Hello,

We are a small firm that builds workshop machines to order, each for a single customer. We need an air-worked panel handling head on a post arm, with its stand and panel nest, and expect to make about five a year.

It handles soft felted fibre panels, 696 x 696 x 10 mm and 1.4 kg, with hemmed edges. Please rate it for 5 kg, for thicker panels in a later nest. The panel lies flush in the nest, its diagonal across the operator's front, its face 950 to 1,200 mm above the floor. The head picks it up, clears the nest by at least 75 mm, carries it 120 degrees round the post to the second working place, and turns it fully over there. Later it goes back into the nest without being nudged in. Small marks in the upper face get covered; the underside must stay unbroken.

The room is dry, with fibre dust. There is shop air at 6 to 10 bar and no electricity at the machine. The air system should follow ISO 4414, with a lockable shut-off. Lifting and gripping must need both hands. If the air fails, the panel must stay on and the arm must not sink. Where the operator pushes, 100 N is the limit, but people will lean on a handle with 250 N.

Floor space is 1.3 x 1.6 m with the head over the nest. Lamps hang at 2.2 m. Keep it under 120 kg. The concrete floor may be drilled. Customers add their own guides and trays, so leave places for them.

We have a general machine shop with welding, sheet metal, woodworking and 3D printing, and the usual suppliers of castings, mouldings, cut plate, extrusions, springs, coatings and catalogue parts.

Regards

The designer's answer:

## A light panel, a heavy hand

The rated panel weighs only 49 N. The head is estimated at 19 kg and the post, elbow and arm at 25 kg, so about 480 N goes up with a panel. A hand leaning on the handle adds 250 N.

The panel lies cornerwise, so its half diagonal is 492 mm. Putting the post 590 mm behind the beam's middle leaves over 50 mm between corner and post. Head, panel and hand then load the post guides with 485 N x 0.59 m = 286 N m; the arm's own weight and the handle's place to one side bring this to about 325 N m.

## The main choices

| Question | Taken | Rejected, and why |
|---|---|---|
| Grip | Leaning needles, twisted in | Suction: air leaks through felted fibre. Edge jaws: the panel lies flush with 3 mm around it. Straight needles: only friction holds the panel |
| Lift | Cylinder in the post's foot | A slide at the head puts its mass and guides at the end of the arm |
| Turning over | By hand, with a brake and a small counterweight | A counterweight alone, 190 mm above the axis, needs about 22 / (9.81 x 0.19) = 12 kg, and is wrong when the head is empty |
| Stand | Bolted slotted profile | A welded frame has no slots for each customer's additions |

## Needles that screw in

Each of four pads has eight 1.2 mm needles, leaning 45 degrees round a 44 mm circle. Over the last 9 mm of stroke a slotted cam turns the pad 24 degrees. The needles move 22 x 0.42 = 9.2 mm round while going 9 mm down, so they enter along their own length. They stand out 8 mm and the pad stops 1 mm above the panel: 7 mm deep, with 3 mm left under the points. To slide off one pad the panel would have to turn about it, and the other three prevent that.

At an assumed 8 N a needle, 32 needles push up with 32 x 8 x 0.71 = 180 N. The arm's dead weight is over 400 N, and the post lock holds it down as well. Turning a pad, with its rod, piston and seals, takes an estimated 5 N m; at the cam's 27 mm radius and slope that is about 240 N, before the cam's own friction, from a cylinder giving 1,580 N. The bore is generous, which makes the two-hand rule matter more. The stroke ends with a rubber ring on the cylinder's cam, which takes this thrust instead of the panel. Shims bring the four pads into one plane.

A fifth, small cylinder steadies the panel with 60 N. It stands halfway along the row of right tools and 24 mm outside it, on the beam's centreline. The beam therefore stops short of the right outrigger, which hangs on two cheeks beside it.

## Lifting and swinging

A 40 mm cylinder gives 690 N at 5.5 bar and stalls against 480 + 250 N. A 50 mm one gives 1,070 N. Its 54 mm body does not fit 2 inch pipe, with its 52.5 mm bore; 3 inch pipe, with 77.9 mm, takes it with room to spare. The cylinder lifts through a ball bearing and a washer that floats sideways, so bronze bushes in two blocks 350 mm apart take the moment: 325 / 0.35 = 0.93 kN each. At an assumed friction of 0.15 they drag with 2 x 930 x 0.15 = 280 N, so lifting under a leaning hand takes 1,010 N before seals and collars: too near 1,070. The drag must be measured, and the bore enlarged if the lift stalls. The bushes' 0.2 mm of play is 0.2 x 590 / 350 = 0.34 mm at the head.

The operator swings the arm by hand. Shock absorbers on a clamped stop arm end the 120 degrees. A leaning hand brings 250 N x 0.69 m = 172 N m; the clamp holds an estimated 280 N m. A sprung pin, drawn by air, locks the post at both ends of swing and lift.

## Turning over without dropping

The head turns on the arm in two flanged bushes, between collars. The bearing is short, so the flanges limit the tilt: 0.1 mm of end play each side over 105 mm is about 0.4 mm in height at the farthest tool.

Head and rated panel try to fall back with an estimated 22 N m. A lined band wraps half round the arm. Its spring pulls with 240 N, and at a friction of 0.35 the tight side reaches 240 x 3 = 720 N. Band and saddle then hold about 27 N m; the other way, where the band slackens, about 8. Against 22 N m that is thin for an assumed friction: a small counterweight on the tower must take off part of the 22. Its size has to be worked out from the weighed head and the brake's measured grip, and the lift carries it too. Turning takes up to 90 N on the knob. An index pin locks both ends.

The 16 mm lever sees 250 x 207 / 398 = 130 N/mm² at its block, and about 135 at the root of the knob's thread; 303 stainless steel yields at 190 or more.

## Pieces for five machines a year

No casting or moulding tool pays at this number. Drill jigs do, because hole patterns repeat.

| Pieces | Material | Process and what it asks |
|---|---|---|
| Beam, tower, column, legs, rails, stubs | 6063-T6 profile | Sawn square; cross holes counterbored to the core |
| Tube plate, post blocks, outriggers, cheeks, clamp and valve blocks | 6061-T6 | Milled; 6 mm corners in pockets |
| Foot, tie, joining and packing plates; valve bracket | 6061-T6 | Laser-cut; foot plates countersunk, bracket tapped |
| Post, arm | S235 tube | Sawn, drilled, journals ground from the free end |
| Collars; index collar | S235 | Turned; milled |
| Bushes | Phosphor bronze | Turned, seat and bore in one chucking |
| Twist cams, brake band | S235 | Laser-cut and folded; cams case-hardened |
| Stop collars; needle pads | 11SMnPb30; 6061-T6 | Turned, pocketed for the rod's flats |
| Sleeves; lids | PVC pipe; acetal | Turned |
| Brake saddle | Phenolic laminate | Milled |
| Air box and cover | DC01 | Laser-cut, folded, powder coated |
| Nest; its blocks | MDF; pine | Routed and sawn, glued and screwed |

Cylinders, valves, shock absorbers, index plunger, post lock, elbow, bearing, fittings and T-nuts are bought.

## Air and its tubes

Air passes a lockable dump valve and a filter-regulator set to 5.5 bar. The left lever valve feeds the other two: held down, it feeds the tool valve; held up, the lift valve. All spring to centre, so tools and lift need two levers held at once. The tool valve's closed centre keeps the needles in. A pilot-operated check valve holds the lift.

A bracket carries the left valve out and up from the tower, clear of the tool below. On the upright itself its knob would be only about 175 and 215 mm from the other two, which a wide hand may span. On the bracket at least 263 mm stay clear between it and them, whichever way they are thrown; against one hand ISO 13851 asks for 260. Against the hand and elbow of one arm it asks for 550, or a shield.

Four tubes run inside post and arm, clear of moving parts. Loops at the post's foot serve lift and swing; loops behind the tower serve the roll.

## Building and servicing it

The stand's column and pedestal come first, then lift and post guides, then rails and nest. Post, elbow and arm are welded in a fixture and lowered through the guides and the stop arm. Index collar, rear collar, head and front collar slide on from the arm's free end; brake, tower, valves and tubes follow. A blunt needle pad comes off with one screw. Bushes have grease nipples. For service, the check valve's button bleeds the lift, and the tool lever must be thrown once to vent the tools.

## Check against the brief

| Target | Verdict |
|---|---|
| 5 kg payload | To be tested: needle force is an estimate until tried in the real panel |
| Underside unbroken | Not yet met: 3 mm should remain, but 0.8 mm of play, 0.5 mm more from the index pin at the outer pads and the cylinder's 2 mm of spare stroke could use up 3.3 mm; the needles must stand out less, then be tested |
| Face at 950 to 1,200 mm | Met: 1,086 mm |
| 75 mm over the nest | To be tested: 90 mm for a flat panel, less what its free corners sag |
| 120 degrees round, fully over | Met: 120 and 180 degrees |
| Back into the nest unaided | Not yet met: 3 mm of room each side, but the post lock's play can shift the front corner 0.2 x 1,082 / 44 = 4.9 mm, 3.5 mm toward a pocket edge; a catch must hold the arm on its absorber at pick-up and return |
| 100 N push | To be tested: 90 N estimated, depends on brake friction |
| 250 N on the handle | To be tested: lever and stop clamp hold by calculation; the lift may stall; index pin, post lock, tower joints and floor anchors are still to be worked out |
| Two hands for lift and grip | Not yet met: two levers are needed, and the left knob stands over 260 mm clear of the other two, but hand and elbow of one arm can still throw two levers, and steady and post lock need one |
| Air failure | To be tested: check valve, closed valve and sprung lock provided |
| ISO 4414, lockable shut-off | Shut-off met; the rest to be assessed |
| Shop air only, fibre dust | Air met: 5.5 bar used of 6 to 10, no electric parts. Dust to be tested on the brake lining, which may need a cover; sleeves and lids enclose the greased cams |
| 1.3 x 1.6 m floor | Met: about 1.1 x 1.4 m |
| Under lamps at 2.2 m | Met: a panel corner reaches 1.95 m while turning |
| Under 120 kg | To be weighed: about 90 kg estimated; the pieces as sized may bring it to just over 100 |
| Places for additions | Met: open slots, stub rails, joining plates, tapped outrigger edges |

Weak spots remain. The post lock is drawn while the arm comes down, so the arm must rest on its absorber to find the nest. Only the operator's care prevents turning the head over above the nest; an interlock must keep the index pin in until the arm is at the second working place, and the arm there until the head is turned back and pinned, perhaps with another tube through the arm. The levers are not a monitored two-hand control, and one can be tied down; a two-hand air module must feed tools and lift only when both are thrown together, and a moment late, so that the steady is down or the post lock drawn before they move. A shield between the left knob and the other two must stand out past them, so that one forearm cannot throw two levers. The needles suit soft fibre only, not particleboard. Without floor anchors the swung-out arm could tip the stand, so eight M10 anchors are part of the installation.

The model below has no counterweight, interlock, two-hand module or shield yet. All four hold up its release, since each keeps the operator from being hurt. The arm's catch and the shorter needles are also still to come.

design.py (build123d, millimetres) builds the pieces and their assembly, and ends with product, the parts list, where each made piece names the folder of its shop programs. Part 1 of 4:

FILE: design.py
"""Pneumatic panel handling head on a lifting, swinging post arm, with its stand and panel nest."""
import math
from collections import defaultdict
from typing import NamedTuple

from build123d import *


UP, DOWN, RIGHT, LEFT, BACK, FRONT = (0, 0, 1), (0, 0, -1), (1, 0, 0), (-1, 0, 0), (0, 1, 0), (0, -1, 0)
BOTH = (-1, 1)
STANDING = (Align.CENTER, Align.CENTER, Align.MIN)

# Threads: major diameter, pitch, tap drill. The air ports are ISO 228 G1/8; the fittings seal in them
# by R1/8 taper studs with PTFE tape, which are drawn parallel
THREADS = {"M3": (3, 0.5, 2.5), "M4": (4, 0.7, 3.3), "M5": (5, 0.8, 4.2), "M6": (6, 1, 5), "M8": (8, 1.25, 6.8),
           "M10": (10, 1.5, 8.5), "M12": (12, 1.75, 10.2), "M20x1.5": (20, 1.5, 18.5), "G1/8": (9.73, 0.907, 8.8)}
CLEAR = {"M3": 3.4, "M4": 4.5, "M5": 5.5, "M6": 6.6, "M8": 9, "M10": 11}
M5_SEAT, M8_SEAT, M3_SINK, M8_SINK, WOOD_SINK, M8_CLOSE = 9.5, 14.5, 6.8, 18, 8.2, 8.4
PORT_DEPTH, PORT_STUD, GALLERY, FEED_D = 7, 5.5, 4, 3.4
SET_SCREW_L, WASHER = 10, (8.4, 16, 1.6)           # ISO 4026 and ISO 7089, both M8
RUBBER_GRIP = 1                                    # rubber rings are this much under size
EDGE = 0.5                                         # lead-in chamfers


class Bore(NamedTuple):
    """A drilled hole: its mouth, its direction, and how it is finished."""
    at: tuple
    along: tuple
    d: float
    depth: float
    through: bool = True
    thread: str = ""
    thread_depth: float = 0
    seat: tuple = ()                               # counterbore: diameter, depth
    sink: float = 0
    ream: bool = False
    flat: bool = False
    pointed: bool = False                          # a gallery that ends in the drill's point


def tapped(at, along, thread, depth, through=False):
    _, pitch, core = THREADS[thread]
    return Bore(at, along, core, depth if through else depth + math.ceil(3 * pitch), through, thread, depth)


def polar(radius, angle, z=0):
    return (radius * math.cos(math.radians(angle)), radius * math.sin(math.radians(angle)), z)


def ring_of(count, diameter, first=0, z=0):
    return [polar(diameter / 2, first + 360 * k / count, z) for k in range(count)]


def band(d, z0, z1, low=EDGE, high=EDGE):
    """A length of one diameter in a turned outline, as (radius, z); its chamfers are negative in a bore."""
    r = d / 2
    return [*([(r - low, z0)] if low else []), (r, z0 + abs(low)), (r, z1 - abs(high)), *([(r - high, z1)] if high else [])]


# 15-series T-slot profile
M = 38.1
HALF = M / 2
SLOT_W, SLOT_LIP, SLOT_ROOM, SLOT_KNEE, SLOT_DEPTH = 8.2, 3.5, 21, 6.9, 12.3
PROFILE_R, PROFILE_WALL, CORE_D, CORNER_VOID, CORNER_IN = 3, 2.3, 6.8, 5, 4.5
SLOT_FLOOR = SLOT_ROOM - 2 * (SLOT_DEPTH - SLOT_KNEE)
END_TAP = 30
ANCHOR_SEAT, ANCHOR_DEPTH, ANCHOR_Z, ANCHOR_GRIP = 20.5, 14, 18, 15                        # for the 15-series anchor fastener
THIN, PLATE, THICK, SLAB = 6.35, 12.7, 19.05, 31.75       # stock thicknesses

# Heights, from the floor up
LEG_L, BASE_T, WALL_H, TOP_T = 934, 15, 70, 16
PANEL_T = 10                                       # the panel lies flush in a pocket of the nest's top
STROKE, PAD_DROP, PAD_GAP = 48, 9, 1               # tool stroke; the pad's face under the cylinder, and over the panel when down
RAIL_Z = PLATE + LEG_L
NEST_Z = RAIL_Z + M
TOP_Z = NEST_Z + BASE_T + WALL_H
PANEL_Z = TOP_Z + TOP_T - PANEL_T
HEADROOM = PAD_DROP + STROKE + PAD_GAP
DECK_Z = PANEL_Z + PANEL_T + HEADROOM              # top of the outriggers
BEAM_Z = DECK_Z + THIN
BEAM_TOP = BEAM_Z + 2 * M
ARM_RISE = 132.5
ARM_Z = BEAM_Z + ARM_RISE
LIFT, SWING, ROLL = 100, 120, 180                  # ranges


def cores(nx, ny):
    return [((i - (nx - 1) / 2) * M, (j - (ny - 1) / 2) * M) for i in range(nx) for j in range(ny)]


def end_taps(cells, z):
    return [tapped((x, y, z), DOWN if z else UP, "M8", END_TAP) for x, y in cores(*cells)]


def bolt_way(at, along, across):
    """A cross hole in a slot, counterbored so that the head sits on the profile's core."""
    return Bore(at, along, CLEAR["M8"], across, seat=(M8_SEAT, SLOT_DEPTH))


def anchor_seats(x, z):
    """The counterbores for a pair of anchor fasteners, in the face at x."""
    return [Bore((x, s * HALF, z), LEFT if x > 0 else RIGHT, ANCHOR_SEAT, ANCHOR_DEPTH, False, flat=True) for s in BOTH]


class Member(NamedTuple):
    """A length of profile along z: its cells in x and y, and its holes."""
    cells: tuple
    length: float
    holes: list = []


# Stand. Legs, rails and nest are laid out square to the nest, which is turned to the beam.
NEST_X, NEST_TURN = 35, 45
NEST = Location((NEST_X, M, 0), NEST_TURN)
COLUMN_Y, POST_Y, SPINE_POST_Y, SPINE_Z = 536, 628, 90, 117
CENTRE_LEG, RIGHT_LEG, REAR_LEG = (-99, -11), (444, 182), (174, 450)
FRONT_LEG, LEFT_LEG = (-312, CENTRE_LEG[1]), (CENTRE_LEG[0], 300)
RAIL_REACH = 340                                   # the rails under the nest
COLUMN_L, SPINE_L = LEG_L - THIN, COLUMN_Y - SPINE_POST_Y - 2 * M
COLUMN = Member((2, 2), COLUMN_L, [*end_taps((2, 2), 0), *end_taps((2, 2), COLUMN_L)])
SPINE = Member((2, 2), SPINE_L, [*anchor_seats(-M, ANCHOR_Z), *anchor_seats(-M, SPINE_L - ANCHOR_Z)])      # anchors underneath
SPINE_POST = Member((2, 2), SPINE_Z + M - PLATE, end_taps((2, 2), 0))
PEDESTAL = Member((2, 2), LEG_L, [*end_taps((2, 2), 0), *end_taps((2, 2), LEG_L)])
LEG = Member((1, 2), LEG_L, [*end_taps((1, 2), 0), *end_taps((1, 2), LEG_L)])
MAIN_RAIL_L, SIDE_RAIL_L = RAIL_REACH + REAR_LEG[0] - HALF, RIGHT_LEG[0] + M - REAR_LEG[0] - HALF
BACK_RAIL_L = LEFT_LEG[1] + HALF - CENTRE_LEG[1] - M
MAIN_RAIL = Member((1, 2), MAIN_RAIL_L, [*end_taps((1, 2), MAIN_RAIL_L), *[
    bolt_way((HALF, y * HALF, RAIL_REACH + a), LEFT, M)
    for a in (FRONT_LEG[0], CENTRE_LEG[0] - HALF, CENTRE_LEG[0] + HALF) for y in BOTH]])
CROSS_RAIL = Member((1, 1), RAIL_REACH + REAR_LEG[1] + M, [
    *[bolt_way((HALF, 0, RAIL_REACH + REAR_LEG[1] + s * HALF), LEFT, M) for s in BOTH],
    *[bolt_way((0, HALF, RAIL_REACH + CENTRE_LEG[1] + s * HALF), FRONT, M) for s in BOTH],
    bolt_way((0, -HALF, RAIL_REACH + RIGHT_LEG[1]), BACK, M)])
SIDE_RAIL = Member((1, 1), SIDE_RAIL_L, [*end_taps((1, 1), 0), *[bolt_way((HALF, 0, SIDE_RAIL_L - M + s * HALF), LEFT, M) for s in BOTH]])
BACK_RAIL = Member((1, 2), BACK_RAIL_L, [bolt_way((HALF, y * HALF, BACK_RAIL_L - HALF), LEFT, M) for y in BOTH])
SHORT_STUB, LONG_STUB = Member((1, 2), 185), Member((1, 1), 240)
SHORT_STUB_AT, LONG_STUB_AT = (290, 616), (250, 482)      # where each begins, and its top
BRACKET_W = 66
BRACKET_HOLES = [*[Bore((s * HALF, HALF, THIN), DOWN, CLEAR["M8"], THIN) for s in BOTH],
                 *[Bore((s * HALF, THIN, HALF), FRONT, CLEAR["M8"], THIN) for s in BOTH]]
JOINER = [(s * M, t * 28) for s, t in ((-1, -1), (1, -1), (1, 1), (-1, 1))]
JOINER_HOLES = [(s * HALF, 0) for s in BOTH]
JOINER_ON_STUB, JOINER_ON_PEDESTAL, JOINER_ON_LEG = 312, 757, 355


def on_nest(x, y):
    """A point of the floor plan in the nest's axes."""
    p = (NEST.inverse() * Pos(x, y)).position
    return p.X, p.Y


def sunk(points):
    return [Bore((x, y, 0), UP, CLEAR["M8"], PLATE, sink=M8_SINK) for x, y in points]


PLATE_R, FOOT_D, FOOT_T, FOOT_STUD, ANCHOR_HOLE = 5, 35, 6, 25, 13
REAR_FOOT_W, REAR_FOOT_Y, ANCHOR_IN, LIFT_SCREW_Y = 165, (420, 700), 18, 30
REAR_FOOT = [(-REAR_FOOT_W / 2, REAR_FOOT_Y[0]), (REAR_FOOT_W / 2, REAR_FOOT_Y[0]),
             (REAR_FOOT_W / 2, REAR_FOOT_Y[1]), (-REAR_FOOT_W / 2, REAR_FOOT_Y[1])]
REAR_ANCHORS = [(s * (REAR_FOOT_W / 2 - ANCHOR_IN), y) for s in BOTH for y in (REAR_FOOT_Y[0] + ANCHOR_IN, REAR_FOOT_Y[1] - ANCHOR_IN)]
REAR_FOOT_HOLES = sunk([*[(x, COLUMN_Y + y) for x, y in cores(2, 2)], *[(0, POST_Y + s * LIFT_SCREW_Y) for s in BOTH]])
REAR_FOOT_HOLES += [tapped((s * (M + HALF), COLUMN_Y + t * HALF, PLATE), DOWN, "M8", PLATE, True) for s in BOTH for t in BOTH]
FRONT_FOOT = [(-370, -70), (80, -70), (80, 125), (-50, 125), (-130, 45), (-370, 45)]
FRONT_ANCHORS = [(-350, -50), (-350, 25), (60, -50), (60, 105)]                            # M10 floor anchors
FRONT_FOOT_HOLES = sunk([*[on_nest(x, SPINE_POST_Y + y) for x, y in cores(2, 2)],
                         *[(CENTRE_LEG[0] + a, CENTRE_LEG[1] + b) for a, b in cores(2, 2)],
                         *[(FRONT_LEG[0] + a, FRONT_LEG[1] + b) for a, b in cores(1, 2)]])
TIE_PLATE = [(REAR_LEG[0] - HALF, RIGHT_LEG[1] - HALF), (360, RIGHT_LEG[1] - HALF), (383, 377), (327, 433), (REAR_LEG[0] - HALF, 390)]
TIE_TO_COLUMN = [on_nest(x, COLUMN_Y + y) for x, y in cores(2, 2)]
TIE_TO_CROSS, TIE_TO_SIDE = [(REAR_LEG[0], b) for b in (250, 360)], [(a, RIGHT_LEG[1]) for a in (250, 335)]

NEST_W, NEST_LIP, WALL_T, WALL_SCREW_PITCH, BACKING_W = 746, 6, 18, 270, 60
BASE_W, WALL_MID = NEST_W + 2 * NEST_LIP, (NEST_W - WALL_T) / 2
PANEL_W, PANEL_HEM, PANEL_FLAP, SEAM_W, SEAM_DEPTH = 696, 22, 328, 2, 0.6
NEST_POCKET, NEST_POCKET_R, KEY_HOLE = PANEL_W + 6, 8.5, 16    # a key reaches the nest's bolts through the pocket's floor
WOOD_PILOT, WOOD_PILOT_L = 2.8, 28
WALL_PLACES = [Rot(0, 0, 90 * k) * Pos(0, -WALL_MID, BASE_T) for k in range(4)]
WALL_HOLES = [Bore((k * WALL_SCREW_PITCH, 0, 0), UP, WOOD_PILOT, WOOD_PILOT_L, False) for k in (-1, 0, 1)]
BACKING_HOLES = [Bore((0, 0, 0), UP, WOOD_PILOT, WOOD_PILOT_L, False)]
LEFT_X, LEFT_SPAN, RIGHT_X, RIGHT_SPAN, STEADY_X = -254, 276, 262, 340, 286
TOOLS = [(LEFT_X, M - LEFT_SPAN / 2, 180), (LEFT_X, M + LEFT_SPAN / 2, 180),               # x, y, turn
         (RIGHT_X, M - RIGHT_SPAN / 2, 0), (RIGHT_X, M + RIGHT_SPAN / 2, -90)]
BACKINGS = [*[on_nest(x, y) for x, y, _ in TOOLS], on_nest(STEADY_X, M), (0, 0)]             # under each tool and the middle
BASE_TO_MAIN = [(-250, CENTRE_LEG[1] - HALF), (70, CENTRE_LEG[1] - HALF)]
BASE_TO_CROSS, BASE_TO_BACK = [(REAR_LEG[0], s * 300) for s in BOTH], [(LEFT_LEG[0] - HALF, 220)]
BASE_BOLT_HOLES = [Bore((a, b, 0), UP, CLEAR["M8"], BASE_T) for a, b in BASE_TO_MAIN + BASE_TO_CROSS + BASE_TO_BACK]
TOP_HOLES = [Bore((*h.at[:2], TOP_T), DOWN, KEY_HOLE, TOP_T) for h in BASE_BOLT_HOLES]
BASE_SCREW_HOLES = [Bore((a, b, 0), UP, CLEAR["M4"], BASE_T, sink=WOOD_SINK) for a, b, *_ in
                    [*[tuple((wall * Pos(h.at)).position) for wall in WALL_PLACES for h in WALL_HOLES], *BACKINGS]]

# Air box: its back on z = 0, open toward +z
BOX_W, BOX_H, BOX_D, SHEET, BEND_R, COVER_LIP, COVER_PLAY = 135, 140, 70, 1.52, 1.6, 24, 0.1
BOX_Z, BOX_MOUNT_Y, BOX_MOUNT_Z, COVER_SCREW_X, COVER_SCREW_IN = 665, 45, 54, 45, 15
COVER_TOP = BOX_D + BEND_R + SHEET
COVER_H = BOX_H + 2 * (SHEET + COVER_PLAY)
TAPPING_PILOT, TAPPING_CLEAR, BOX_GROMMET = 2.7, 4, 12
# The regulator's knob stands out through a bay in the top wall, its bowl and drain through one in the bottom, its gauge through the back.
REGULATOR_W, REGULATOR_D, REGULATOR_PORT_Z, REGULATOR_Y, REGULATOR_KNOB, REGULATOR_DRAIN = 40, 48, 30, 10, 73, 87
REGULATOR_SCREWS, GAUGE_D, GAUGE_HOLE, BAY_W, BAY_FROM = [(s * 15, 15) for s in BOTH], 26, 28, 64, 10
INLET_L, INLET_H, INLET_PORT_Y, INLET_Z, INLET_GRIP = 2 * M, 44, 11, 560, 10
INLET_HOLES = [*[Bore((s * HALF, -INLET_PORT_Y, THICK), DOWN, CLEAR["M8"], THICK, seat=(M8_SEAT, THICK - INLET_GRIP)) for s in BOTH],
               *[tapped((s * INLET_L / 2, INLET_PORT_Y, THICK / 2), (-s, 0, 0), "G1/8", PORT_DEPTH) for s in BOTH],
               *[Bore((s * INLET_L / 2, INLET_PORT_Y, THICK / 2), (-s, 0, 0), 6.8, INLET_L / 2 + 1, False) for s in BOTH]]

# Post, elbow and arm: drawn tube of 3 inch schedule 40 size, each with a journal ground to h9 from its free end.
PIPE_D, PIPE_WALL, PIPE_GROMMET = 88.9, 5.5, 25
JOURNAL_D, POST_JOURNAL, ARM_JOURNAL = 88.3, 875, 230
ELBOW_R, ELBOW_FACE, ELBOW_D, ELBOW_BAND_D, ELBOW_BAND_L, SOCKET_D = 55, 90, 102, 114, 18, 89.3
POST_L, ARM_L = 1170, 652
POST_Z, ARM_Y = ARM_Z - ELBOW_R - POST_L, POST_Y - ELBOW_R - ARM_L
BLOCK_HEIGHTS, BLOCK_EAR, BLOCK_PLAY, RELIEF_D = (540, 890), 20, 0.1, 12
BLOCK_R, BLOCK_BACK = M + BLOCK_PLAY + BLOCK_EAR, COLUMN_Y + M - POST_Y
RELIEFS = [(s * (M + BLOCK_PLAY - RELIEF_D / 4), BLOCK_BACK - RELIEF_D / 4) for s in BOTH]
BLOCK_HOLES = [Bore((s * BLOCK_R, COLUMN_Y - POST_Y + t * HALF, SLAB / 2), (-s, 0, 0), CLEAR["M8"], BLOCK_EAR) for s in BOTH for t in BOTH]
BLOCK_NIPPLE = tapped((0, BLOCK_R, SLAB / 2), FRONT, "M6", 7)._replace(depth=12)
BUSH_SEAT, BUSH_PRESS, BUSH_BORE, BUSH_L, BUSH_FLANGE_D, BUSH_FLANGE = 95, 0.07, 88.55, 15, 105, 1.5   # 0.2 of play once pressed in
PIVOT_BUSH = ([*band(BUSH_FLANGE_D, -BUSH_FLANGE, 0, 0.3, 0), *band(BUSH_SEAT + BUSH_PRESS, 0, BUSH_L, 0)],
              band(BUSH_BORE, -BUSH_FLANGE, BUSH_L, -EDGE, -EDGE))
HOSE_Z, HOSE_ANGLE = 670, 70

# Slit clamps on the journals, with their lugs toward -y. Drawn to 10 kN, the M8 screw holds 280 N m.
CLAMP_BORE, CLAMP_SLIT, CLAMP_LUG_W, CLAMP_LUG_L, CLAMP_SCREW_Y, CORNER_R = JOURNAL_D + 0.1, 7, 52, 76, 66, 3


def clamp_holes(thickness):
    lug = (CLAMP_LUG_W - CLAMP_SLIT) / 2
    return [Bore((CLAMP_LUG_W / 2, -CLAMP_SCREW_Y, thickness / 2), LEFT, CLEAR["M8"], lug),
            tapped((-CLAMP_LUG_W / 2, -CLAMP_SCREW_Y, thickness / 2), RIGHT, "M8", lug, True)]


# Swing stops. The stop arm is clamped on the post; each of its ears has a shock absorber that lands on a steel plate on the column.
# The loaded arm brings 6 J at 1 rad/s and an absorber takes 41; 250 N on the knob rest on its stop with 1.6 kN.
STOP_ARM_Z, STOP_HUB_R, STRIKE_W, STRIKE_L, STRIKE_T, STRIKE_PITCH = 731, 52, 32, 170, 4.76, 146
SHOCK_L, SHOCK_STROKE, SHOCK_BUTTON, EAR_IN, EAR_OUT = 75, 12, (16, 8), 70, 90
SHOCK_X, SHOCK_Y = M + STRIKE_T + SHOCK_BUTTON[1], COLUMN_Y - HALF - POST_Y
STOP_EAR = [(30, -30), (EAR_IN, -62), (EAR_IN, SHOCK_Y - 18), (EAR_OUT, SHOCK_Y - 18), (EAR_OUT, -58), (45, -10)]  # as it stands at the column
STOP_ARM_TURN = 180 - SWING / 2
STRIKE = [(s * STRIKE_L / 2, t * STRIKE_W / 2) for s, t in ((-1, -1), (1, -1), (1, 1), (-1, 1))]
STRIKE_HOLES = [(s * STRIKE_PITCH / 2, 0) for s in BOTH]


def on_ear(side, x, y, z=0):
    """A point or direction of an ear in the stop arm's axes."""
    p = Vector(x, y).rotate(Axis.Z, -STOP_ARM_TURN)
    return side * p.X, p.Y, z


EAR_HOLES = [tapped(on_ear(s, EAR_OUT, SHOCK_Y, SLAB / 2), on_ear(s, *LEFT), "M20x1.5", EAR_OUT - EAR_IN, True) for s in (1, -1)]

# Two like blocks each hold a captive index plunger, M20x1.5 with a hardened 10 pin: one locks the post, the other the roll.
PIN_D, PIN_PLAY, PIN_TRAVEL, PLUNGER_THREAD, PLUNGER_L, PLUNGER_KNOB, LOCK_CYLINDER = 10, 0.1, 10, 36, 46, (31, 24), (24, 30)
HOLDER_W, HOLDER_ENDS, HOLDER_STEP, HOLDER_ROW, HOLDER_GRIP = 50.8, (-124, 20), (-30, 7.5), 13, 20
HOLDER_HOLES = [*[Bore((COLUMN_Y - POST_Y + s * HALF, t * HOLDER_ROW, SLAB), DOWN, CLEAR["M8"], SLAB, seat=(M8_SEAT, SLAB - HOLDER_GRIP))
                  for s in BOTH for t in BOTH], tapped((0, 0, SLAB), DOWN, "M20x1.5", SLAB - HOLDER_STEP[1], True)]
# The post lock is sprung in and drawn by air. It finds a hole at each end of swing and lift, so it holds the swing
# against the roll, holds the post down against the needles, and props the raised post.
POST_LOCK_Z, LOCK_HOLES = 680, {0: 10.2, LIFT: 12}                                         # by lift; the larger allows for the cylinder's stroke

# Lift, inside the foot of the post; the air enters through the cylinder's stud
LIFT_BASE_D, LIFT_BASE_H, LIFT_PORT_Z, LIFT_STUD, STUD_SEAL = 91.5, 40, 12, 20, (26, 1.5)
GUARD_D, GUARD_WALL, GUARD_L, GUARD_PORT = 95, 1.5, 160, 20                                # covers the gap under the raised post, at the cost of a 3 step
LIFT_BORE, LIFT_BODY_D, LIFT_BODY_L, LIFT_END, LIFT_PISTON, LIFT_ROD_D, LIFT_ROD_TOP = 50, 54, 170, 25, 20, 16, 190
BEARING_BORE, BEARING_RING, BEARING_D, BEARING_W = 12, 18.4, 32, 10                        # 6201
LIFT_Z = PLATE + LIFT_BASE_H
BEARING_Z = LIFT_Z + LIFT_ROD_TOP
# The plug rests on the bearing's outer ring through a PTFE-faced washer and floats 1.5 to each side,
# so the guides take the arm's moment and the rod feels 40 N sideways at most.
PLUG_D, PLUG_H, PLUG_SEAT, PLUG_BORE, THRUST_WASHER = 76.9, 26, 12, 27, (24, 42, 1.5)
PLUG_ANGLES = (90, 210, 330)
PLUG_Z = BEARING_Z + BEARING_W + THRUST_WASHER[2] - PLUG_SEAT
POST_PLUG = (band(PLUG_D, 0, PLUG_H, 1, 1), [*band(THRUST_WASHER[1] + 0.2, 0, PLUG_SEAT, -EDGE, 0), *band(PLUG_BORE, PLUG_SEAT, PLUG_H, 0, -EDGE)])
PLUG_HOLES = [tapped(polar(PLUG_D / 2, a, PLUG_H / 2), polar(-1, a), "M8", 13) for a in PLUG_ANGLES]
LIFT_BASE = (band(LIFT_BASE_D, 0, LIFT_BASE_H), [])
LIFT_BASE_HOLES = [tapped((0, 0, LIFT_BASE_H), DOWN, "M20x1.5", LIFT_STUD + 3)._replace(depth=LIFT_BASE_H - LIFT_PORT_Z + 3, seat=STUD_SEAL),
                   tapped((0, LIFT_BASE_D / 2, LIFT_BASE_H - 8), FRONT, "M5", 11),
                   tapped((-LIFT_BASE_D / 2, 0, LIFT_PORT_Z), RIGHT, "G1/8", PORT_DEPTH),
                   Bore((-LIFT_BASE_D / 2, 0, LIFT_PORT_Z), RIGHT, GALLERY, 38, False),
                   *[tapped((0, s * LIFT_SCREW_Y, 0), UP, "M8", 20) for s in BOTH]]
GUARD_HOLES = [Bore((0, GUARD_D / 2, LIFT_BASE_HOLES[1].at[2]), FRONT, CLEAR["M5"], GUARD_WALL + 1),
               Bore((-GUARD_D / 2, 0, LIFT_PORT_Z), RIGHT, GUARD_PORT, GUARD_WALL + 2)]


def wall_hole(angle, z, d):
    return Bore(polar(JOURNAL_D / 2, angle, z), polar(-1, angle), d, PIPE_WALL + 3)


POST_HOLES = [*[wall_hole(a, PLUG_Z + PLUG_H / 2 - POST_Z, CLEAR["M8"]) for a in PLUG_ANGLES],
              wall_hole(HOSE_ANGLE, HOSE_Z - POST_Z, PIPE_GROMMET),
              *[wall_hole(-swung, POST_LOCK_Z - POST_Z - lifted, d) for swung in (0, SWING) for lifted, d in LOCK_HOLES.items()]]

# Roll joint. The tube plate lies with its back on z = 0 and its lower edge on y = 0.
TUBE_PLATE_W, TUBE_PLATE_H, PLATE_SCREW_X, PLATE_GRIP, BAR_SCREW_X = 120.6, 185.5, 42.9, 20, 48
TUBE_PLATE_HOLES = [*[Bore((k * PLATE_SCREW_X, y, SLAB), DOWN, CLEAR["M8"], SLAB, seat=(M8_SEAT, SLAB - PLATE_GRIP))
                      for y in (HALF, M + HALF) for k in (-1, 0, 1)],
                    *[tapped((s * BAR_SCREW_X, TUBE_PLATE_H, SLAB / 2), FRONT, "M8", 16) for s in BOTH],
                    tapped((TUBE_PLATE_W / 2, ARM_RISE, SLAB / 2), LEFT, "M6", 7)._replace(depth=14)]
COLLAR_D, COLLAR_W, COLLAR_BORE, END_PLAY, SET_SCREW_ANGLES = 110, 24, 88.5, 0.1, (135, 225)
COLLAR_OFF = SLAB / 2 + BUSH_FLANGE + END_PLAY + COLLAR_W / 2                              # from the plate's middle
COLLAR = (band(COLLAR_D, 0, COLLAR_W, 1.5, 1.5), band(COLLAR_BORE, 0, COLLAR_W, -EDGE, -EDGE))
COLLAR_WALL = (COLLAR_D - COLLAR_BORE) / 2
COLLAR_HOLES = [tapped(polar(COLLAR_D / 2, a, COLLAR_W / 2), polar(-1, a), "M8", COLLAR_WALL + 1, True) for a in SET_SCREW_ANGLES]
# Dog points key the front collar to the arm; the rear one is clamped where it leaves the end play.
DOG_D, DOG_L, DOG_SCREW_L, DOG_HOLE, ARM_HOSE_Y = 5.5, 4, 12, 5.8, 250
ARM_HOLES = [Bore((0, -PIPE_D / 2, ARM_HOSE_Y - ARM_Y), BACK, PIPE_GROMMET, PIPE_WALL + 3),
             *[wall_hole(a, -COLLAR_OFF - SLAB / 2 - ARM_Y, DOG_HOLE) for a in SET_SCREW_ANGLES]]
# The stop screw's track ends 3 degrees beyond the buffers; it guards the tubes while the index collar is slack.
TRACK_R, TRACK_DEPTH, TRACK_END, TRACK_CORNER = 47.5, 17, -7, 3.3
BAR_L, NOTCH_W, NOTCH_H = 2 * COLLAR_OFF + COLLAR_W, 50, 3
BAR_WEB = PLATE - NOTCH_H
TOP_BAR_HOLES = [*[Bore((s * BAR_SCREW_X, 0, PLATE), DOWN, CLEAR["M8"], PLATE) for s in BOTH],
                 *[tapped((0, s * COLLAR_OFF, PLATE), DOWN, "M8", BAR_WEB, True) for s in (1, -1)]]
TRANSIT_L, TRANSIT_PROUD = 12, 1.8                 # the transit screw clamps the front collar for shipping, and is backed off in use
RELIEF_W, M12_ROOT, THREAD_LEAD = 3, 9.6, 1.2
# The index collar is clamped on the arm once the head is level. The plunger rides on its rim, and snaps into a hole
# as its block lands on a buffer.
INDEX_Y, INDEX_R, WING_X, WING_T, BUFFER_X, BUFFER_D, BUFFER_H, BUFFER_STUD = M + POST_Y - COLUMN_Y, 56, 86, 12, 70, 25, 15, 10
WING_TOP = -HOLDER_W / 2 - BUFFER_H
INDEX_HOLES = [Bore((s * INDEX_R, 0, THICK / 2), (-s, 0, 0), PIN_D, INDEX_R - CLAMP_BORE / 2 + 1, sink=PIN_D + 2, ream=True) for s in BOTH]
BUFFER_HOLES = [tapped((s * BUFFER_X, WING_TOP - WING_T, THICK / 2), BACK, "M8", WING_T, True) for s in BOTH]
# Roll brake: a lined band over the arm draws a saddle on the beam up against it. The left foot is fast and a spring pulls the right one
# with 240 N, so the band wraps tight as the head tries to fall back: at a friction of 0.35 it holds 27 N m against the 22 of
# head and rated panel, and 8 N m the other way against their 5. Turning takes 90 N on the knob at most; the nut sets the drag.
# The tight side's 720 N bend the left foot with 135 N/mm2.
BRAKE_Y, ARM_OVER = M + HALF, ARM_RISE - 2 * M
BAND_W, BAND_T, BAND_BEND, LINING_T, BAND_LIFT, BAND_SCREW_X, BAND_END_X = 32, 2.66, 2.2, 3, 12, 62, 72
BAND_R = JOURNAL_D / 2 + LINING_T
BRAKE_SPRING, BRAKE_STUD = {"wire": 2.5, "outer": 16, "active_coils": 6, "free_length": 37, "fitted_length": 28}, 85
SADDLE_H = 18
SADDLE_HOLES = [Bore((s * BAND_SCREW_X, SADDLE_H, BAND_W / 2), FRONT, CLEAR["M8"], SADDLE_H) for s in BOTH]

# Beam, tower and lever
BEAM_LEFT, TOWER_W, UPRIGHT_L, END_CAP_T = -302, 254, 248, 3
END_CAP_PEGS = (CORE_D + 0.2, CORE_D - 0.8)        # one holds the cap, the other keeps it square
UPRIGHT_X, TOWER_TOP = TOWER_W / 2 - HALF, BEAM_TOP + UPRIGHT_L
BEAM = Member((2, 2), 508)
UPRIGHT = Member((1, 2), UPRIGHT_L, [*anchor_seats(HALF, ANCHOR_Z), *[Bore((HALF, s * HALF, UPRIGHT_L - HALF), LEFT, 7, M) for s in BOTH]])
TOP_MEMBER = Member((1, 1), TOWER_W - 2 * M, [*end_taps((1, 1), 0), *end_taps((1, 1), TOWER_W - 2 * M)])
LEVER_Z, LEVER_D, LEVER_L, LEVER_STUD, KNOB_L, KNOB_D, KNOB_NECK = BEAM_TOP + 112, 16, 160, 17, 66, 38, 21
LEVER_BLOCK_LOW, LEVER_BLOCK_GRIP, LEVER_SEAT, LEVER_PLAY = 72, 10, 18.5, 0.06
LEVER_BLOCK_HOLES = [*[Bore((x, y, THICK), DOWN, CLEAR["M8"], THICK, seat=(M8_SEAT, THICK - LEVER_BLOCK_GRIP)) for x, y in cores(2, 2)],
                     Bore((0, 0, THICK), DOWN, LEVER_D, THICK, ream=True), Bore((0, 10 - LEVER_BLOCK_LOW, THICK), DOWN, CLEAR["M8"], THICK),
                     tapped((M, 0, THICK / 2), LEFT, "M8", M - LEVER_D / 2 + 1.5, True)]
# The lever sits in its block with its whole section: 250 N on the knob bends it with 130 N/mm2.
LEVER = ([*band(LEVER_D - LEVER_PLAY, -LEVER_SEAT, LEVER_L, 1), *band(12, LEVER_L, LEVER_L + LEVER_STUD, 0, THREAD_LEAD)],
         [], [(M12_ROOT, LEVER_L, RELIEF_W)])
BEAD_D, BEAD_PITCH, CHAIN_X, CHAIN_EYE_T = 3.2, 4.6, 76, 1
MANIFOLD_W, MANIFOLD_H, MANIFOLD_T, MANIFOLD_X = 54, 55, 25.4, -187
MANIFOLD_PORTS, MANIFOLD_GALLERY_X, MANIFOLD_SCREW_X = (10, 25, 40), -15, 14               # drillings
MANIFOLD_HOLES = [Bore((MANIFOLD_SCREW_X, MANIFOLD_H, MANIFOLD_T / 2), FRONT, CLEAR["M8"], MANIFOLD_H),
                  tapped((MANIFOLD_GALLERY_X, MANIFOLD_H, MANIFOLD_T / 2), FRONT, "G1/8", PORT_DEPTH)._replace(depth=MANIFOLD_H - 7, pointed=True),
                  *[tapped((-MANIFOLD_W / 2, y, MANIFOLD_T / 2), RIGHT, "G1/8", PORT_DEPTH) for y in MANIFOLD_PORTS]]

# Tool cylinder: a catalogue compact cylinder, 2.5 inch bore, with a double rod that has flats and a tapped hole at each end
CAP_D, CAP_T, CYLINDER_H, BOLT_CIRCLE, TIE_ANGLE, PORT_ANGLE, BARREL_D = 95, 15, 88, 82.5, 20, 45, 70
BORE, CAP_FLOOR, FULL_STROKE, ROD_D, ROD_PLAY, FEED_R = 63.5, 11, 50, 19, 0.08, 22
ROD_FLATS, FLAT_L, ROD_TAP = 16, 3, 26
PISTON_Z, PISTON_T = CAP_FLOOR + FULL_STROKE, CYLINDER_H - 2 * CAP_FLOOR - FULL_STROKE
CYLINDER_PORTS = [tapped(polar(CAP_D / 2, PORT_ANGLE, z), polar(-1, PORT_ANGLE), "G1/8", PORT_DEPTH) for z in (CAP_T / 2, CYLINDER_H - CAP_T / 2)]
CYLINDER_MOUNTS = [tapped(p, UP, "M5", CAP_T, True) for p in ring_of(4, BOLT_CIRCLE)]
SLEEVE_MOUNTS = [Bore(p, UP, CLEAR["M3"], CAP_T) for p in ring_of(4, BOLT_CIRCLE, 0, CYLINDER_H - CAP_T)]
ROD_POCKET, ROD_POCKET_DEPTH = ((0, 0), 24, ROD_FLATS + 0.1), 2.5                          # takes the rod's flats

# Twist gripper. The needles lean 45 degrees round their circle, so those on opposite sides cross. Over the last 9 of the stroke
# a cam turns the rod, and they run in along their own length, 7 deep: the panel hangs on them, not on friction.
# They leave the same way, so the panel stays where it was laid. At 8 N each the 32 needles push back with 180 N,
# and with 360 N in board twice as dense, against the arm's 430 N and the post lock. Four times the payload bends them with 330 N/mm2.
PAD_D, NEEDLES, NEEDLE_CIRCLE, NEEDLE_D, NEEDLE_L, NEEDLE_LEAN, NEEDLE_OUT = 54, 8, 44, 1.2, 18, 45, 8
TWIST, TWIST_L = 24, 9
PAD_T = PAD_DROP - FLAT_L + ROD_POCKET_DEPTH
NEEDLE_PAD, PAD_HOLE = (band(PAD_D, 0, PAD_T), []), Bore((0, 0, 0), UP, M8_CLOSE, PAD_T, sink=M8_SINK)
NEEDLE_WAY = Vector(UP).rotate(Axis.X, NEEDLE_LEAN)
NEEDLE_ROOT = Vector(NEEDLE_CIRCLE / 2, NEEDLE_WAY.Y / NEEDLE_WAY.Z * (NEEDLE_OUT + PAD_GAP) / 2)
NEEDLE_HOLES = [Bore(tuple(NEEDLE_ROOT.rotate(Axis.Z, a)), tuple(NEEDLE_WAY.rotate(Axis.Z, a)), NEEDLE_D + 0.05,
                     round(NEEDLE_L - NEEDLE_OUT / NEEDLE_WAY.Z, 1), False) for a in range(0, 360, 360 // NEEDLES)]
# The stripper ring shrouds the raised needles and wipes off what clings to them.
PAD_ROOM, STRIPPER_L, STRIPPER_BORE, STRIPPER_SEAT, STRIPPER_PLAY = 62, PAD_DROP + NEEDLE_OUT + 2, PAD_D + 2, (67, 3), 0.1
STRIPPER = ([*band(PAD_ROOM - STRIPPER_PLAY, -STRIPPER_L, -STRIPPER_SEAT[1], EDGE, 0),
             *band(STRIPPER_SEAT[0] - 1, -STRIPPER_SEAT[1], -STRIPPER_PLAY, 0)], band(STRIPPER_BORE, -STRIPPER_L, -STRIPPER_PLAY, -EDGE, -EDGE))
# The twist cam is a case-hardened disc under the sleeve with two greased, slotted cheeks, in which the stop collar's hardened pins run.
CAM_D, CAM_T, CAM_BEND, CAM_R, CAM_W, CAM_H, CAM_RELIEF, CAM_HOLE, CAM_SLOT, CAM_TURN = 85, 2.28, 2.3, 27, 44, 67, 3, 21, 6, 45
CAM_RELIEF_R, CAM_PIN_PRESS = 1.2, 0.01
CAM_FLAT = CAM_R - CAM_T / 2 - CAM_BEND
# Shims under the stop collar set each stroke from 44 to 50, so that the four pads lie in one plane.
STOP_D, STOP_T, BUMPER_D, BUMPER_T, SHIM, CAM_PIN_D, CAM_PIN_L, CAM_PIN_Z = 32, 13.5, 30, 2, (20, 28, 2), 5, 28, 9.5
STOP_Z = CYLINDER_H + CAM_T + STROKE + BUMPER_T + SHIM[2]
ROD_TOP = STOP_Z + ROD_POCKET_DEPTH
ROD_HOLES = [tapped((0, 0, -FLAT_L), UP, "M8", ROD_TAP), tapped((0, 0, ROD_TOP), DOWN, "M8", ROD_TAP)]
STOP_COLLAR, STOP_HOLE = (band(STOP_D, 0, STOP_T), []), Bore((0, 0, 0), UP, M8_CLOSE, STOP_T)
CAM_PIN_HOLE = Bore((STOP_D / 2, 0, CAM_PIN_Z), LEFT, CAM_PIN_D - CAM_PIN_PRESS, STOP_D, ream=True)
SLEEVE_L, SLEEVE_WALL, LID_D, LID_T, LID_EDGE = 73, 7.62, 93, 8, 1.5                       # 3 inch schedule 80 PVC pipe
SLEEVE_BORE, SLEEVE_SEAT = PIPE_D - 2 * SLEEVE_WALL, (CAM_D + 0.8, 2)                      # the seat clamps the cam
SLEEVE_Z = CYLINDER_H + CAM_T - SLEEVE_SEAT[1]
SLEEVE = (band(PIPE_D, 0, SLEEVE_L), [*band(SLEEVE_SEAT[0], 0, SLEEVE_SEAT[1], 0, 0), *band(SLEEVE_BORE, SLEEVE_SEAT[1], SLEEVE_L, 0, 0)])
SLEEVE_HOLES = [tapped(p, way, "M3", 11) for z, way in ((SLEEVE_SEAT[1], UP), (SLEEVE_L, DOWN)) for p in ring_of(4, BOLT_CIRCLE, 0, z)]
SLEEVE_HOLES += [Bore(polar(PIPE_D / 2, PORT_ANGLE, 8), polar(-1, PORT_ANGLE), 2.5, SLEEVE_WALL + 1)]      # breather
LID = (band(LID_D, 0, LID_T, EDGE, LID_EDGE), [])
LID_HOLES = [Bore(p, DOWN, CLEAR["M3"], LID_T, sink=M3_SINK) for p in ring_of(4, BOLT_CIRCLE, 0, LID_T)]
# The steady has air on its rod side all the time, so it is an air spring that presses with its rod's area alone, 60 N.
STEADY_D, STEADY_H, STEADY_BORE, STEADY_ROD_D, STEADY_STROKE, STEADY_SCREW_Y = 60, 70, 38, 12, 40, 24
STEADY_FOOT_D, STEADY_FOOT_T, STEADY_STUD, STEADY_SPARE = 30, 9, 10, 5                     # stroke left when the foot is on the panel
STEADY_ROD_END = STEADY_STROKE - STEADY_SPARE + STEADY_FOOT_T - HEADROOM

# Outriggers (top on z = 0), cheeks and spacers
LEFT_DECK, RIGHT_DECK = (95, 375), (101.6, 457)
CHEEK_X, CHEEK_H, CHEEK_ROW, CHEEK_GRIP, SPACER_W, SPACER_L = 82, 50.8, 15.5, 13, 50.8, 96
CHEEK_L = RIGHT_X + RIGHT_DECK[0] / 2 - CHEEK_X
CHEEK_OFF = M + SPACER_W + THICK / 2               # from the beam's middle
CHEEK_DOWEL, CHEEK_SCREWS, CHEEK_BOLTS, SPACER_BOLTS, DOWEL_D, DOWEL_L, DOWEL_PLAY = 14, (50, 81), (146, 216), (30, 66), 6, 30, 0.1
CHEEK_POCKETS = [((113, 0), 44, 45), ((181, 0), 52, 45)]                                   # centre, length, width
CHEEK_POCKET_DEPTH, DECK_POCKET_DEPTH, POCKET_R = 14, 7, 6
LEFT_POCKETS = [((0, 0), 66, 84)]                  # underneath
RIGHT_POCKETS = [((-22, 0), 42, 160)]              # underneath
CHEEK_HOLES = [*[Bore((x, s * CHEEK_ROW, THICK), DOWN, CLEAR["M5"], THICK, seat=(M5_SEAT, THICK - CHEEK_GRIP)) for x in CHEEK_SCREWS for s in BOTH],
               *[Bore((CHEEK_DOWEL, s * CHEEK_ROW, THICK), DOWN, DOWEL_D, THICK, ream=True) for s in BOTH],
               *[Bore((x, CHEEK_H / 2, THICK / 2), FRONT, CLEAR["M8"], CHEEK_H) for x in CHEEK_BOLTS]]
SPACER_HOLES = [*[tapped((x, s * CHEEK_ROW, SPACER_W), DOWN, "M5", THIN, True) for x in CHEEK_SCREWS for s in BOTH],
                *[Bore((CHEEK_DOWEL, s * CHEEK_ROW, SPACER_W), DOWN, DOWEL_D + DOWEL_PLAY, THIN) for s in BOTH],
                *[Bore((x, 0, SPACER_W), DOWN, 15, THIN) for x in SPACER_BOLTS],
                *[Bore((x, 0, 0), UP, CLEAR["M8"], THIN) for x in SPACER_BOLTS]]
PACKER = [(s * LEFT_DECK[0] / 2, t * 2 * M) for s, t in ((-1, -1), (1, -1), (1, 1), (-1, 1))]
BRACKET_FEET = [(s * HALF, t * (M + HALF)) for s in BOTH for t in BOTH]


def cylinder_mounts(span):
    return [Bore((x, y + s * span / 2, 0), DOWN, CLEAR["M5"], PLATE) for s in BOTH for x, y, _ in ring_of(4, BOLT_CIRCLE)]


def edge_holes(deck, side, count):
    """Tapped holes for edge guides, along one edge and across both ends."""
    (width, length), inset = deck, 16
    along = [(length / 2 - inset) * (2 * k / (count - 1) - 1) for k in range(count)]
    return [*[tapped((side * width / 2, y, -PLATE / 2), (-side, 0, 0), "M4", 8) for y in along],
            *[tapped((s * (width / 2 - inset), t * length / 2, -PLATE / 2), (0, -t, 0), "M4", 8) for s in BOTH for t in BOTH]]


LEFT_EDGE_HOLES, RIGHT_EDGE_HOLES = edge_holes(LEFT_DECK, 1, 5), edge_holes(RIGHT_DECK, 1, 5)
LEFT_DECK_HOLES = [*cylinder_mounts(LEFT_SPAN), *[tapped((x, y, 0), DOWN, "M8", PLATE, True) for x, y in BRACKET_FEET], *LEFT_EDGE_HOLES]
RIGHT_DECK_HOLES = [*cylinder_mounts(RIGHT_SPAN),
                    *[tapped((CHEEK_X + x - RIGHT_X, s * CHEEK_OFF, 0), DOWN, "M8", PLATE, True) for x in CHEEK_BOLTS for s in BOTH],
                    *[Bore((STEADY_X - RIGHT_X, s * STEADY_SCREW_Y, 0), DOWN, CLEAR["M5"], PLATE) for s in BOTH],
                    Bore((STEADY_X - RIGHT_X, 0, 0), DOWN, STEADY_ROD_D + 2, PLATE), *RIGHT_EDGE_HOLES]

# Valves, fittings and tubes
VALVE_W, VALVE_T, VALVE_L, VALVE_SCREW_X, PORT_PITCH, VALVE_PIVOT, VALVE_THROW = 41, 25.4, 88, 14.5, 25.4, -62, 12
VALVE_Z, TOP_VALVE_X = BEAM_TOP + 176, -21
# The left valve stands on a bracket, out and up from its upright, so that its knob is 260 clear of the other two however they are thrown.
LEFT_VALVE, VALVE_BRACKET_Z = (-270, BEAM_TOP + 244), BEAM_TOP + 204
VALVE_BRACKET = [(HALF, -36), (HALF, 36), (-160, 66), (-160, 14)]
VALVE_BRACKET_HOLES = [(0, s * HALF) for s in BOTH]
VALVE_BRACKET_TAPS = [tapped((LEFT_VALVE[0] + VALVE_SCREW_X + UPRIGHT_X, LEFT_VALVE[1] - VALVE_BRACKET_Z + s * PORT_PITCH / 2, THIN),
                             DOWN, "M5", THIN, True) for s in BOTH]
SUPPLY_TUBE, BRANCH_TUBE, HOSE_D = 6.35, 4, 13
ELBOW_RISE, ELBOW_NECK, BANJO_RISE, MOUTH, TUBE_IN = 26, 14, 18, 20, 10
PRESSURE = 0.55                                    # N/mm2
NUT_DEPTH, CHECK_PORTS, DUMP_L = 10.5, (16, 32), 60
VALVE_PORTS = [*[tapped((VALVE_W / 2, -VALVE_T / 2, k * PORT_PITCH), LEFT, "G1/8", 8) for k in (-1, 0, 1)],
               *[tapped((-VALVE_W / 2, -VALVE_T / 2, s * PORT_PITCH / 2), RIGHT, "G1/8", 8) for s in BOTH]]
STEADY_HOLES = [*[tapped((STEADY_D / 2, 0, z), LEFT, "G1/8", PORT_DEPTH) for z in (CAP_T / 2, STEADY_H - CAP_T / 2)],
                *[tapped((0, s * STEADY_SCREW_Y, 0), UP, "M5", 10) for s in BOTH]]
STEADY_ROD_HOLE = tapped((0, 0, STEADY_ROD_END), UP, "M8", 14)
REGULATOR_HOLES = [*[tapped((s * REGULATOR_W / 2, 0, REGULATOR_PORT_Z), (-s, 0, 0), "G1/8", 8) for s in BOTH],
                   *[tapped((x, y, 0), UP, "M5", 11) for x, y in REGULATOR_SCREWS]]


# ---------------------------------------------------------------- features

def facing(at, z_dir, x_dir=None):
    return Plane(origin=at, x_dir=x_dir, z_dir=z_dir).location


def cut_holes(holes):
    for h in holes:
        with Locations(facing(h.at, -Vector(h.along))):
            if h.seat:
                CounterBoreHole(h.d / 2, h.seat[0] / 2, h.seat[1], h.depth)
            elif h.sink:
                CounterSinkHole(h.d / 2, h.sink / 2, h.depth, 90)
            else:
                Hole(h.d / 2, h.depth)
            if h.thread:
                Hole(THREADS[h.thread][0] / 2, h.thread_depth)
            if h.pointed:
                with Locations((0, 0, -h.depth)):
                    Cone(0, h.d / 2, 0.3 * h.d, align=(Align.CENTER, Align.CENTER, Align.MAX), mode=Mode.SUBTRACT)


def turn(outside, inside, grooves=(), inner_grooves=()):
    """Revolves a half section about z; a groove is (root diameter, z, width)."""
    inside = inside or [(0, outside[0][1]), (0, outside[-1][1])]
    with BuildSketch(Plane.XZ) as section:
        Polygon(*outside, *reversed(inside), align=None)
        for cuts, side in ((grooves, Align.MIN), (inner_grooves, Align.MAX)):
            for root, z, width in cuts:
                with Locations((root / 2, z)):
                    Rectangle(root / 2, width, align=(side, Align.MIN), mode=Mode.SUBTRACT)
    revolve(section.sketch, Axis.Z)


def boss(d, z0, z1, on=Location(), mode=Mode.ADD):
    with Locations(on * Pos(0, 0, z0)):
        Cylinder(d / 2, z1 - z0, align=STANDING, mode=mode)


def hexagon(flats, z0, z1, mode=Mode.ADD):
    with BuildSketch(Plane.XY.offset(z0)) as outline:
        RegularPolygon(flats / 2, 6, major_radius=False)
    extrude(outline.sketch, z1 - z0, mode=mode)


def cut_pockets(pockets, z, depth):
    with BuildSketch(Plane.XY.offset(z)) as outline:
        for centre, length, width in pockets:
            with Locations(centre):
                RectangleRounded(length, width, POCKET_R)
    extrude(outline.sketch, depth, mode=Mode.SUBTRACT)


def rims(part, d):
    return part.edges().filter_by(GeomType.CIRCLE).filter_by(lambda e: abs(e.radius - d / 2) < 0.01)


# ---------------------------------------------------------------- profiles and stand

def profile_section(nx, ny):
    """15-series light section: a T-slot on each outer face of each cell, a core hole, and voids between."""
    half_slot = [(HALF + 1, SLOT_W / 2), (HALF - SLOT_LIP, SLOT_W / 2), (HALF - SLOT_LIP, SLOT_ROOM / 2),
                 (HALF - SLOT_KNEE, SLOT_ROOM / 2), (HALF - SLOT_DEPTH, SLOT_FLOOR / 2)]
    faces = [Location((x, y, 0), a) for x, y in cores(nx, ny) for a in (0, 90, 180, 270)
             if Vector(x, y).dot(Vector(polar(1, a))) > -1]
    core = HALF - SLOT_DEPTH
    web = SLOT_ROOM / 2 + PROFILE_WALL
    half_web = [(HALF, web), (web - core + SLOT_FLOOR / 2, web), (SLOT_FLOOR / 2, core)]
    with BuildSketch() as section:
        RectangleRounded(nx * M, ny * M, PROFILE_R)
        if ny > 1:
            with BuildSketch(mode=Mode.PRIVATE) as room:
                Rectangle(nx * M - 2 * PROFILE_WALL, ny * M - 2 * PROFILE_WALL)
                with Locations(*faces):
                    Polygon(*half_web, *[(u, -v) for u, v in reversed(half_web)], align=None, mode=Mode.SUBTRACT)
                with Locations(*cores(nx, ny)):
                    RectangleRounded(2 * core, 2 * core, 2, mode=Mode.SUBTRACT)
            add(room.faces().sort_by(SortBy.AREA)[-1], mode=Mode.SUBTRACT)
        with Locations(*faces):
            Polygon(*half_slot, *[(u, -v) for u, v in reversed(half_slot)], align=None, mode=Mode.SUBTRACT)
        with Locations(*cores(nx, ny)):
            Circle(CORE_D / 2, mode=Mode.SUBTRACT)
        with GridLocations(nx * M - 2 * CORNER_IN, ny * M - 2 * CORNER_IN, 2, 2):
            Circle(CORNER_VOID / 2, mode=Mode.SUBTRACT)
    return section.sketch


def profile(member):
    with BuildPart() as bar:
        extrude(profile_section(*member.cells), member.length)
        cut_holes(member.holes)
    return bar.part


def make_beam():
    return profile(BEAM)


def make_upright():
    return profile(UPRIGHT)


def make_top_member():
    return profile(TOP_MEMBER)


def make_column():
    return profile(COLUMN)


def make_spine():
    return profile(SPINE)

def make_spine_post():
    return profile(SPINE_POST)


def make_pedestal():
    return profile(PEDESTAL)


def make_stand_leg():
    return profile(LEG)


def make_main_rail():
    return profile(MAIN_RAIL)


def make_cross_rail():
    return profile(CROSS_RAIL)


def make_side_rail():
    return profile(SIDE_RAIL)


def make_back_rail():
    return profile(BACK_RAIL)


def make_short_stub():
    return profile(SHORT_STUB)


def make_long_stub():
    return profile(LONG_STUB)


def make_angle_bracket():
    with BuildPart() as bracket:
        with BuildSketch(Plane.YZ):
            Polygon((0, 0), (M, 0), (M, THIN), (THIN, THIN), (THIN, M), (0, M), align=None)
        extrude(amount=BRACKET_W / 2, both=True)
        cut_holes(BRACKET_HOLES)
    return bracket.part


def cut_plate(outline, thickness, points, d, holes=()):
    with BuildPart() as plate:
        with BuildSketch() as blank:
            Polygon(*outline, align=None)
            fillet(blank.vertices(), PLATE_R)
            with Locations(*points):
                Circle(d / 2, mode=Mode.SUBTRACT)
        extrude(amount=thickness)
        cut_holes(holes)
    return plate.part


def make_rear_foot_plate():
    return cut_plate(REAR_FOOT, PLATE, REAR_ANCHORS, ANCHOR_HOLE, REAR_FOOT_HOLES)


def make_front_foot_plate():
    return cut_plate(FRONT_FOOT, PLATE, FRONT_ANCHORS, ANCHOR_HOLE, FRONT_FOOT_HOLES)


def make_tie_plate():
    return cut_plate(TIE_PLATE, THIN, TIE_TO_COLUMN + TIE_TO_CROSS + TIE_TO_SIDE, CLEAR["M8"])


def make_joining_plate():
    return cut_plate(JOINER, THIN, JOINER_HOLES, CLEAR["M8"])


def make_strike_plate():
    return cut_plate(STRIKE, STRIKE_T, STRIKE_HOLES, CLEAR["M8"])


def make_nest_top():
    with BuildPart() as top:
        Box(NEST_W, NEST_W, TOP_T, align=STANDING)
        with BuildSketch(Plane.XY.offset(TOP_T)):
            RectangleRounded(NEST_POCKET, NEST_POCKET, NEST_POCKET_R)
        extrude(amount=-PANEL_T, mode=Mode.SUBTRACT)
        cut_holes(TOP_HOLES)
    return top.part


def make_nest_base():
    with BuildPart() as base:
        Box(BASE_W, BASE_W, BASE_T, align=STANDING)
        cut_holes(BASE_BOLT_HOLES + BASE_SCREW_HOLES)
    return base.part


def make_nest_wall():
    with BuildPart() as wall:
        with BuildSketch():
            Trapezoid(NEST_W, WALL_T, 45)
        extrude(amount=WALL_H)
        cut_holes(WALL_HOLES)
    return wall.part


def make_backing_block():
    with BuildPart() as block:
        Box(BACKING_W, BACKING_W, WALL_H, align=STANDING)
        cut_holes(BACKING_HOLES)
    return block.part


def channel_section(plane, width, height, sheet=SHEET, bend=BEND_R):
    """A U of bent sheet that stands on the plane's x axis."""
    with BuildSketch(plane) as section:
        with Locations((0, height)):
            RectangleRounded(width, 2 * height, bend + sheet)
            RectangleRounded(width - 2 * sheet, 2 * (height - sheet), bend, mode=Mode.SUBTRACT)
            Rectangle(width, height, align=(Align.CENTER, Align.MIN), mode=Mode.SUBTRACT)
    return section.sketch


def make_air_box():
    with BuildPart() as box:
        extrude(channel_section(Plane.XZ, BOX_W, BOX_D), BOX_H / 2 - BEND_R - SHEET, both=True)
        extrude(channel_section(Plane.YZ, BOX_H, BOX_D), BOX_W / 2 - BEND_R - SHEET, both=True)
        with Locations((0, 0, BAY_FROM)):
            Box(BAY_W, BOX_H, BOX_D, align=STANDING, mode=Mode.SUBTRACT)
        with Locations((0, REGULATOR_Y)):
            Hole(GAUGE_HOLE / 2)
            with Locations(*REGULATOR_SCREWS):
                Hole(CLEAR["M5"] / 2)
            with GridLocations(REGULATOR_W + 2 * ELBOW_RISE, 0, 2, 1):
                Hole(BOX_GROMMET / 2)
        cut_holes([Bore((BOX_W / 2, s * BOX_MOUNT_Y, BOX_MOUNT_Z), LEFT, CLEAR["M8"], SHEET) for s in BOTH])
        cut_holes([Bore((s * COVER_SCREW_X, t * BOX_H / 2, COVER_TOP - COVER_SCREW_IN), (0, -t, 0), TAPPING_PILOT, SHEET) for s in BOTH for t in BOTH])
    return box.part


def make_air_box_cover():
    with BuildPart() as cover:
        extrude(channel_section(Plane.YZ, COVER_H, COVER_LIP), BOX_W / 2, both=True)
        cut_holes([Bore((s * COVER_SCREW_X, t * COVER_H / 2, COVER_SCREW_IN), (0, -t, 0), TAPPING_CLEAR, SHEET) for s in BOTH for t in BOTH])
    return cover.part


def make_inlet_block():
    with BuildPart() as block:
        Box(INLET_L, INLET_H, THICK, align=STANDING)
        cut_holes(INLET_HOLES)
    return block.part


# ---------------------------------------------------------------- post and arm

def turned(shape, holes=()):
    with BuildPart() as piece:
        turn(*shape)
        cut_holes(holes)
    return piece.part


def pipe(length, journal):
    """The half section of post or arm."""
    return [*band(JOURNAL_D, 0, journal, 0, 0), *band(PIPE_D, journal, length, 0, 0)], band(PIPE_D - 2 * PIPE_WALL, 0, length, 0, 0)


def make_post():
    return turned(pipe(POST_L, POST_JOURNAL), POST_HOLES)


def make_arm():
    return turned(pipe(ARM_L, ARM_JOURNAL), ARM_HOLES)


def round_corners(outline):
    """Gives the hollow corners of a sketch the cutter's radius, and breaks the others."""
    face = outline.face()
    hollow = [v.center() for v in face.vertices() if sum(face.is_inside(v.center() + Vector(p)) for p in ring_of(24, 1, 5)) > 12]
    proud = [v.center() for v in face.vertices() if v.center() not in hollow]
    for corners, radius in ((hollow, POCKET_R), (proud, CORNER_R)):
        fillet([v for v in outline.vertices() if v.center() in corners], radius)


def stop_arm_outline():
    with BuildSketch() as outline:
        with Locations(Rot(0, 0, -90)):
            Circle(STOP_HUB_R)
        Rectangle(CLAMP_LUG_W, CLAMP_LUG_L, align=(Align.CENTER, Align.MAX))
        for side in BOTH:
            Polygon(*[on_ear(side, *corner) for corner in STOP_EAR[::side]], align=None)
        round_corners(outline)
    return outline.sketch


def index_collar_outline():
    with BuildSketch() as outline:
        with Locations(Rot(0, 0, -90)):
            Circle(INDEX_R)
        Rectangle(CLAMP_LUG_W, CLAMP_LUG_L, align=(Align.CENTER, Align.MAX))
        with Locations((0, WING_TOP)):
            Rectangle(2 * WING_X, WING_T, align=(Align.CENTER, Align.MAX))
        round_corners(outline)
    return outline.sketch


def slit_clamp(outline, thickness, holes):
    with BuildPart() as clamp:
        extrude(outline, thickness)
        Hole(CLAMP_BORE / 2)
        chamfer(rims(clamp, CLAMP_BORE), EDGE)
        Box(CLAMP_SLIT, CLAMP_LUG_L, thickness, align=(Align.CENTER, Align.MAX, Align.MIN), mode=Mode.SUBTRACT)
        cut_holes(clamp_holes(thickness) + holes)
    return clamp.part


def make_stop_arm():
    return slit_clamp(stop_arm_outline(), SLAB, EAR_HOLES)


def make_index_collar():
    return slit_clamp(index_collar_outline(), THICK, INDEX_HOLES + BUFFER_HOLES)


def make_plunger_block():
    """Bolts to a profile with its face z = 0, which is stepped to clear the post."""
    with BuildPart() as block:
        with Locations((HOLDER_ENDS[0], 0)):
            Box(HOLDER_ENDS[1] - HOLDER_ENDS[0], HOLDER_W, SLAB, align=(Align.MIN, Align.CENTER, Align.MIN))
        with Locations((HOLDER_STEP[0], 0)):
            Box(HOLDER_ENDS[1] - HOLDER_STEP[0], HOLDER_W, HOLDER_STEP[1], align=(Align.MIN, Align.CENTER, Align.MIN), mode=Mode.SUBTRACT)
        cut_holes(HOLDER_HOLES)
    return block.part


def make_post_block():
    """Straddles the column and carries two bushes for the post."""
    with BuildPart() as block:
        with BuildSketch():
            Circle(BLOCK_R)
            Rectangle(2 * BLOCK_R, 2 * M - BLOCK_BACK, align=(Align.CENTER, Align.MAX))
            with Locations((0, BLOCK_BACK)):
                Rectangle(2 * (M + BLOCK_PLAY), 2 * M, align=(Align.CENTER, Align.MAX), mode=Mode.SUBTRACT)
            with Locations(*RELIEFS):
                Circle(RELIEF_D / 2, mode=Mode.SUBTRACT)
            Circle(BUSH_SEAT / 2, mode=Mode.SUBTRACT)
        extrude(amount=SLAB)
        chamfer(rims(block, BUSH_SEAT), EDGE)
        cut_holes([*BLOCK_HOLES, BLOCK_NIPPLE])
    return block.part
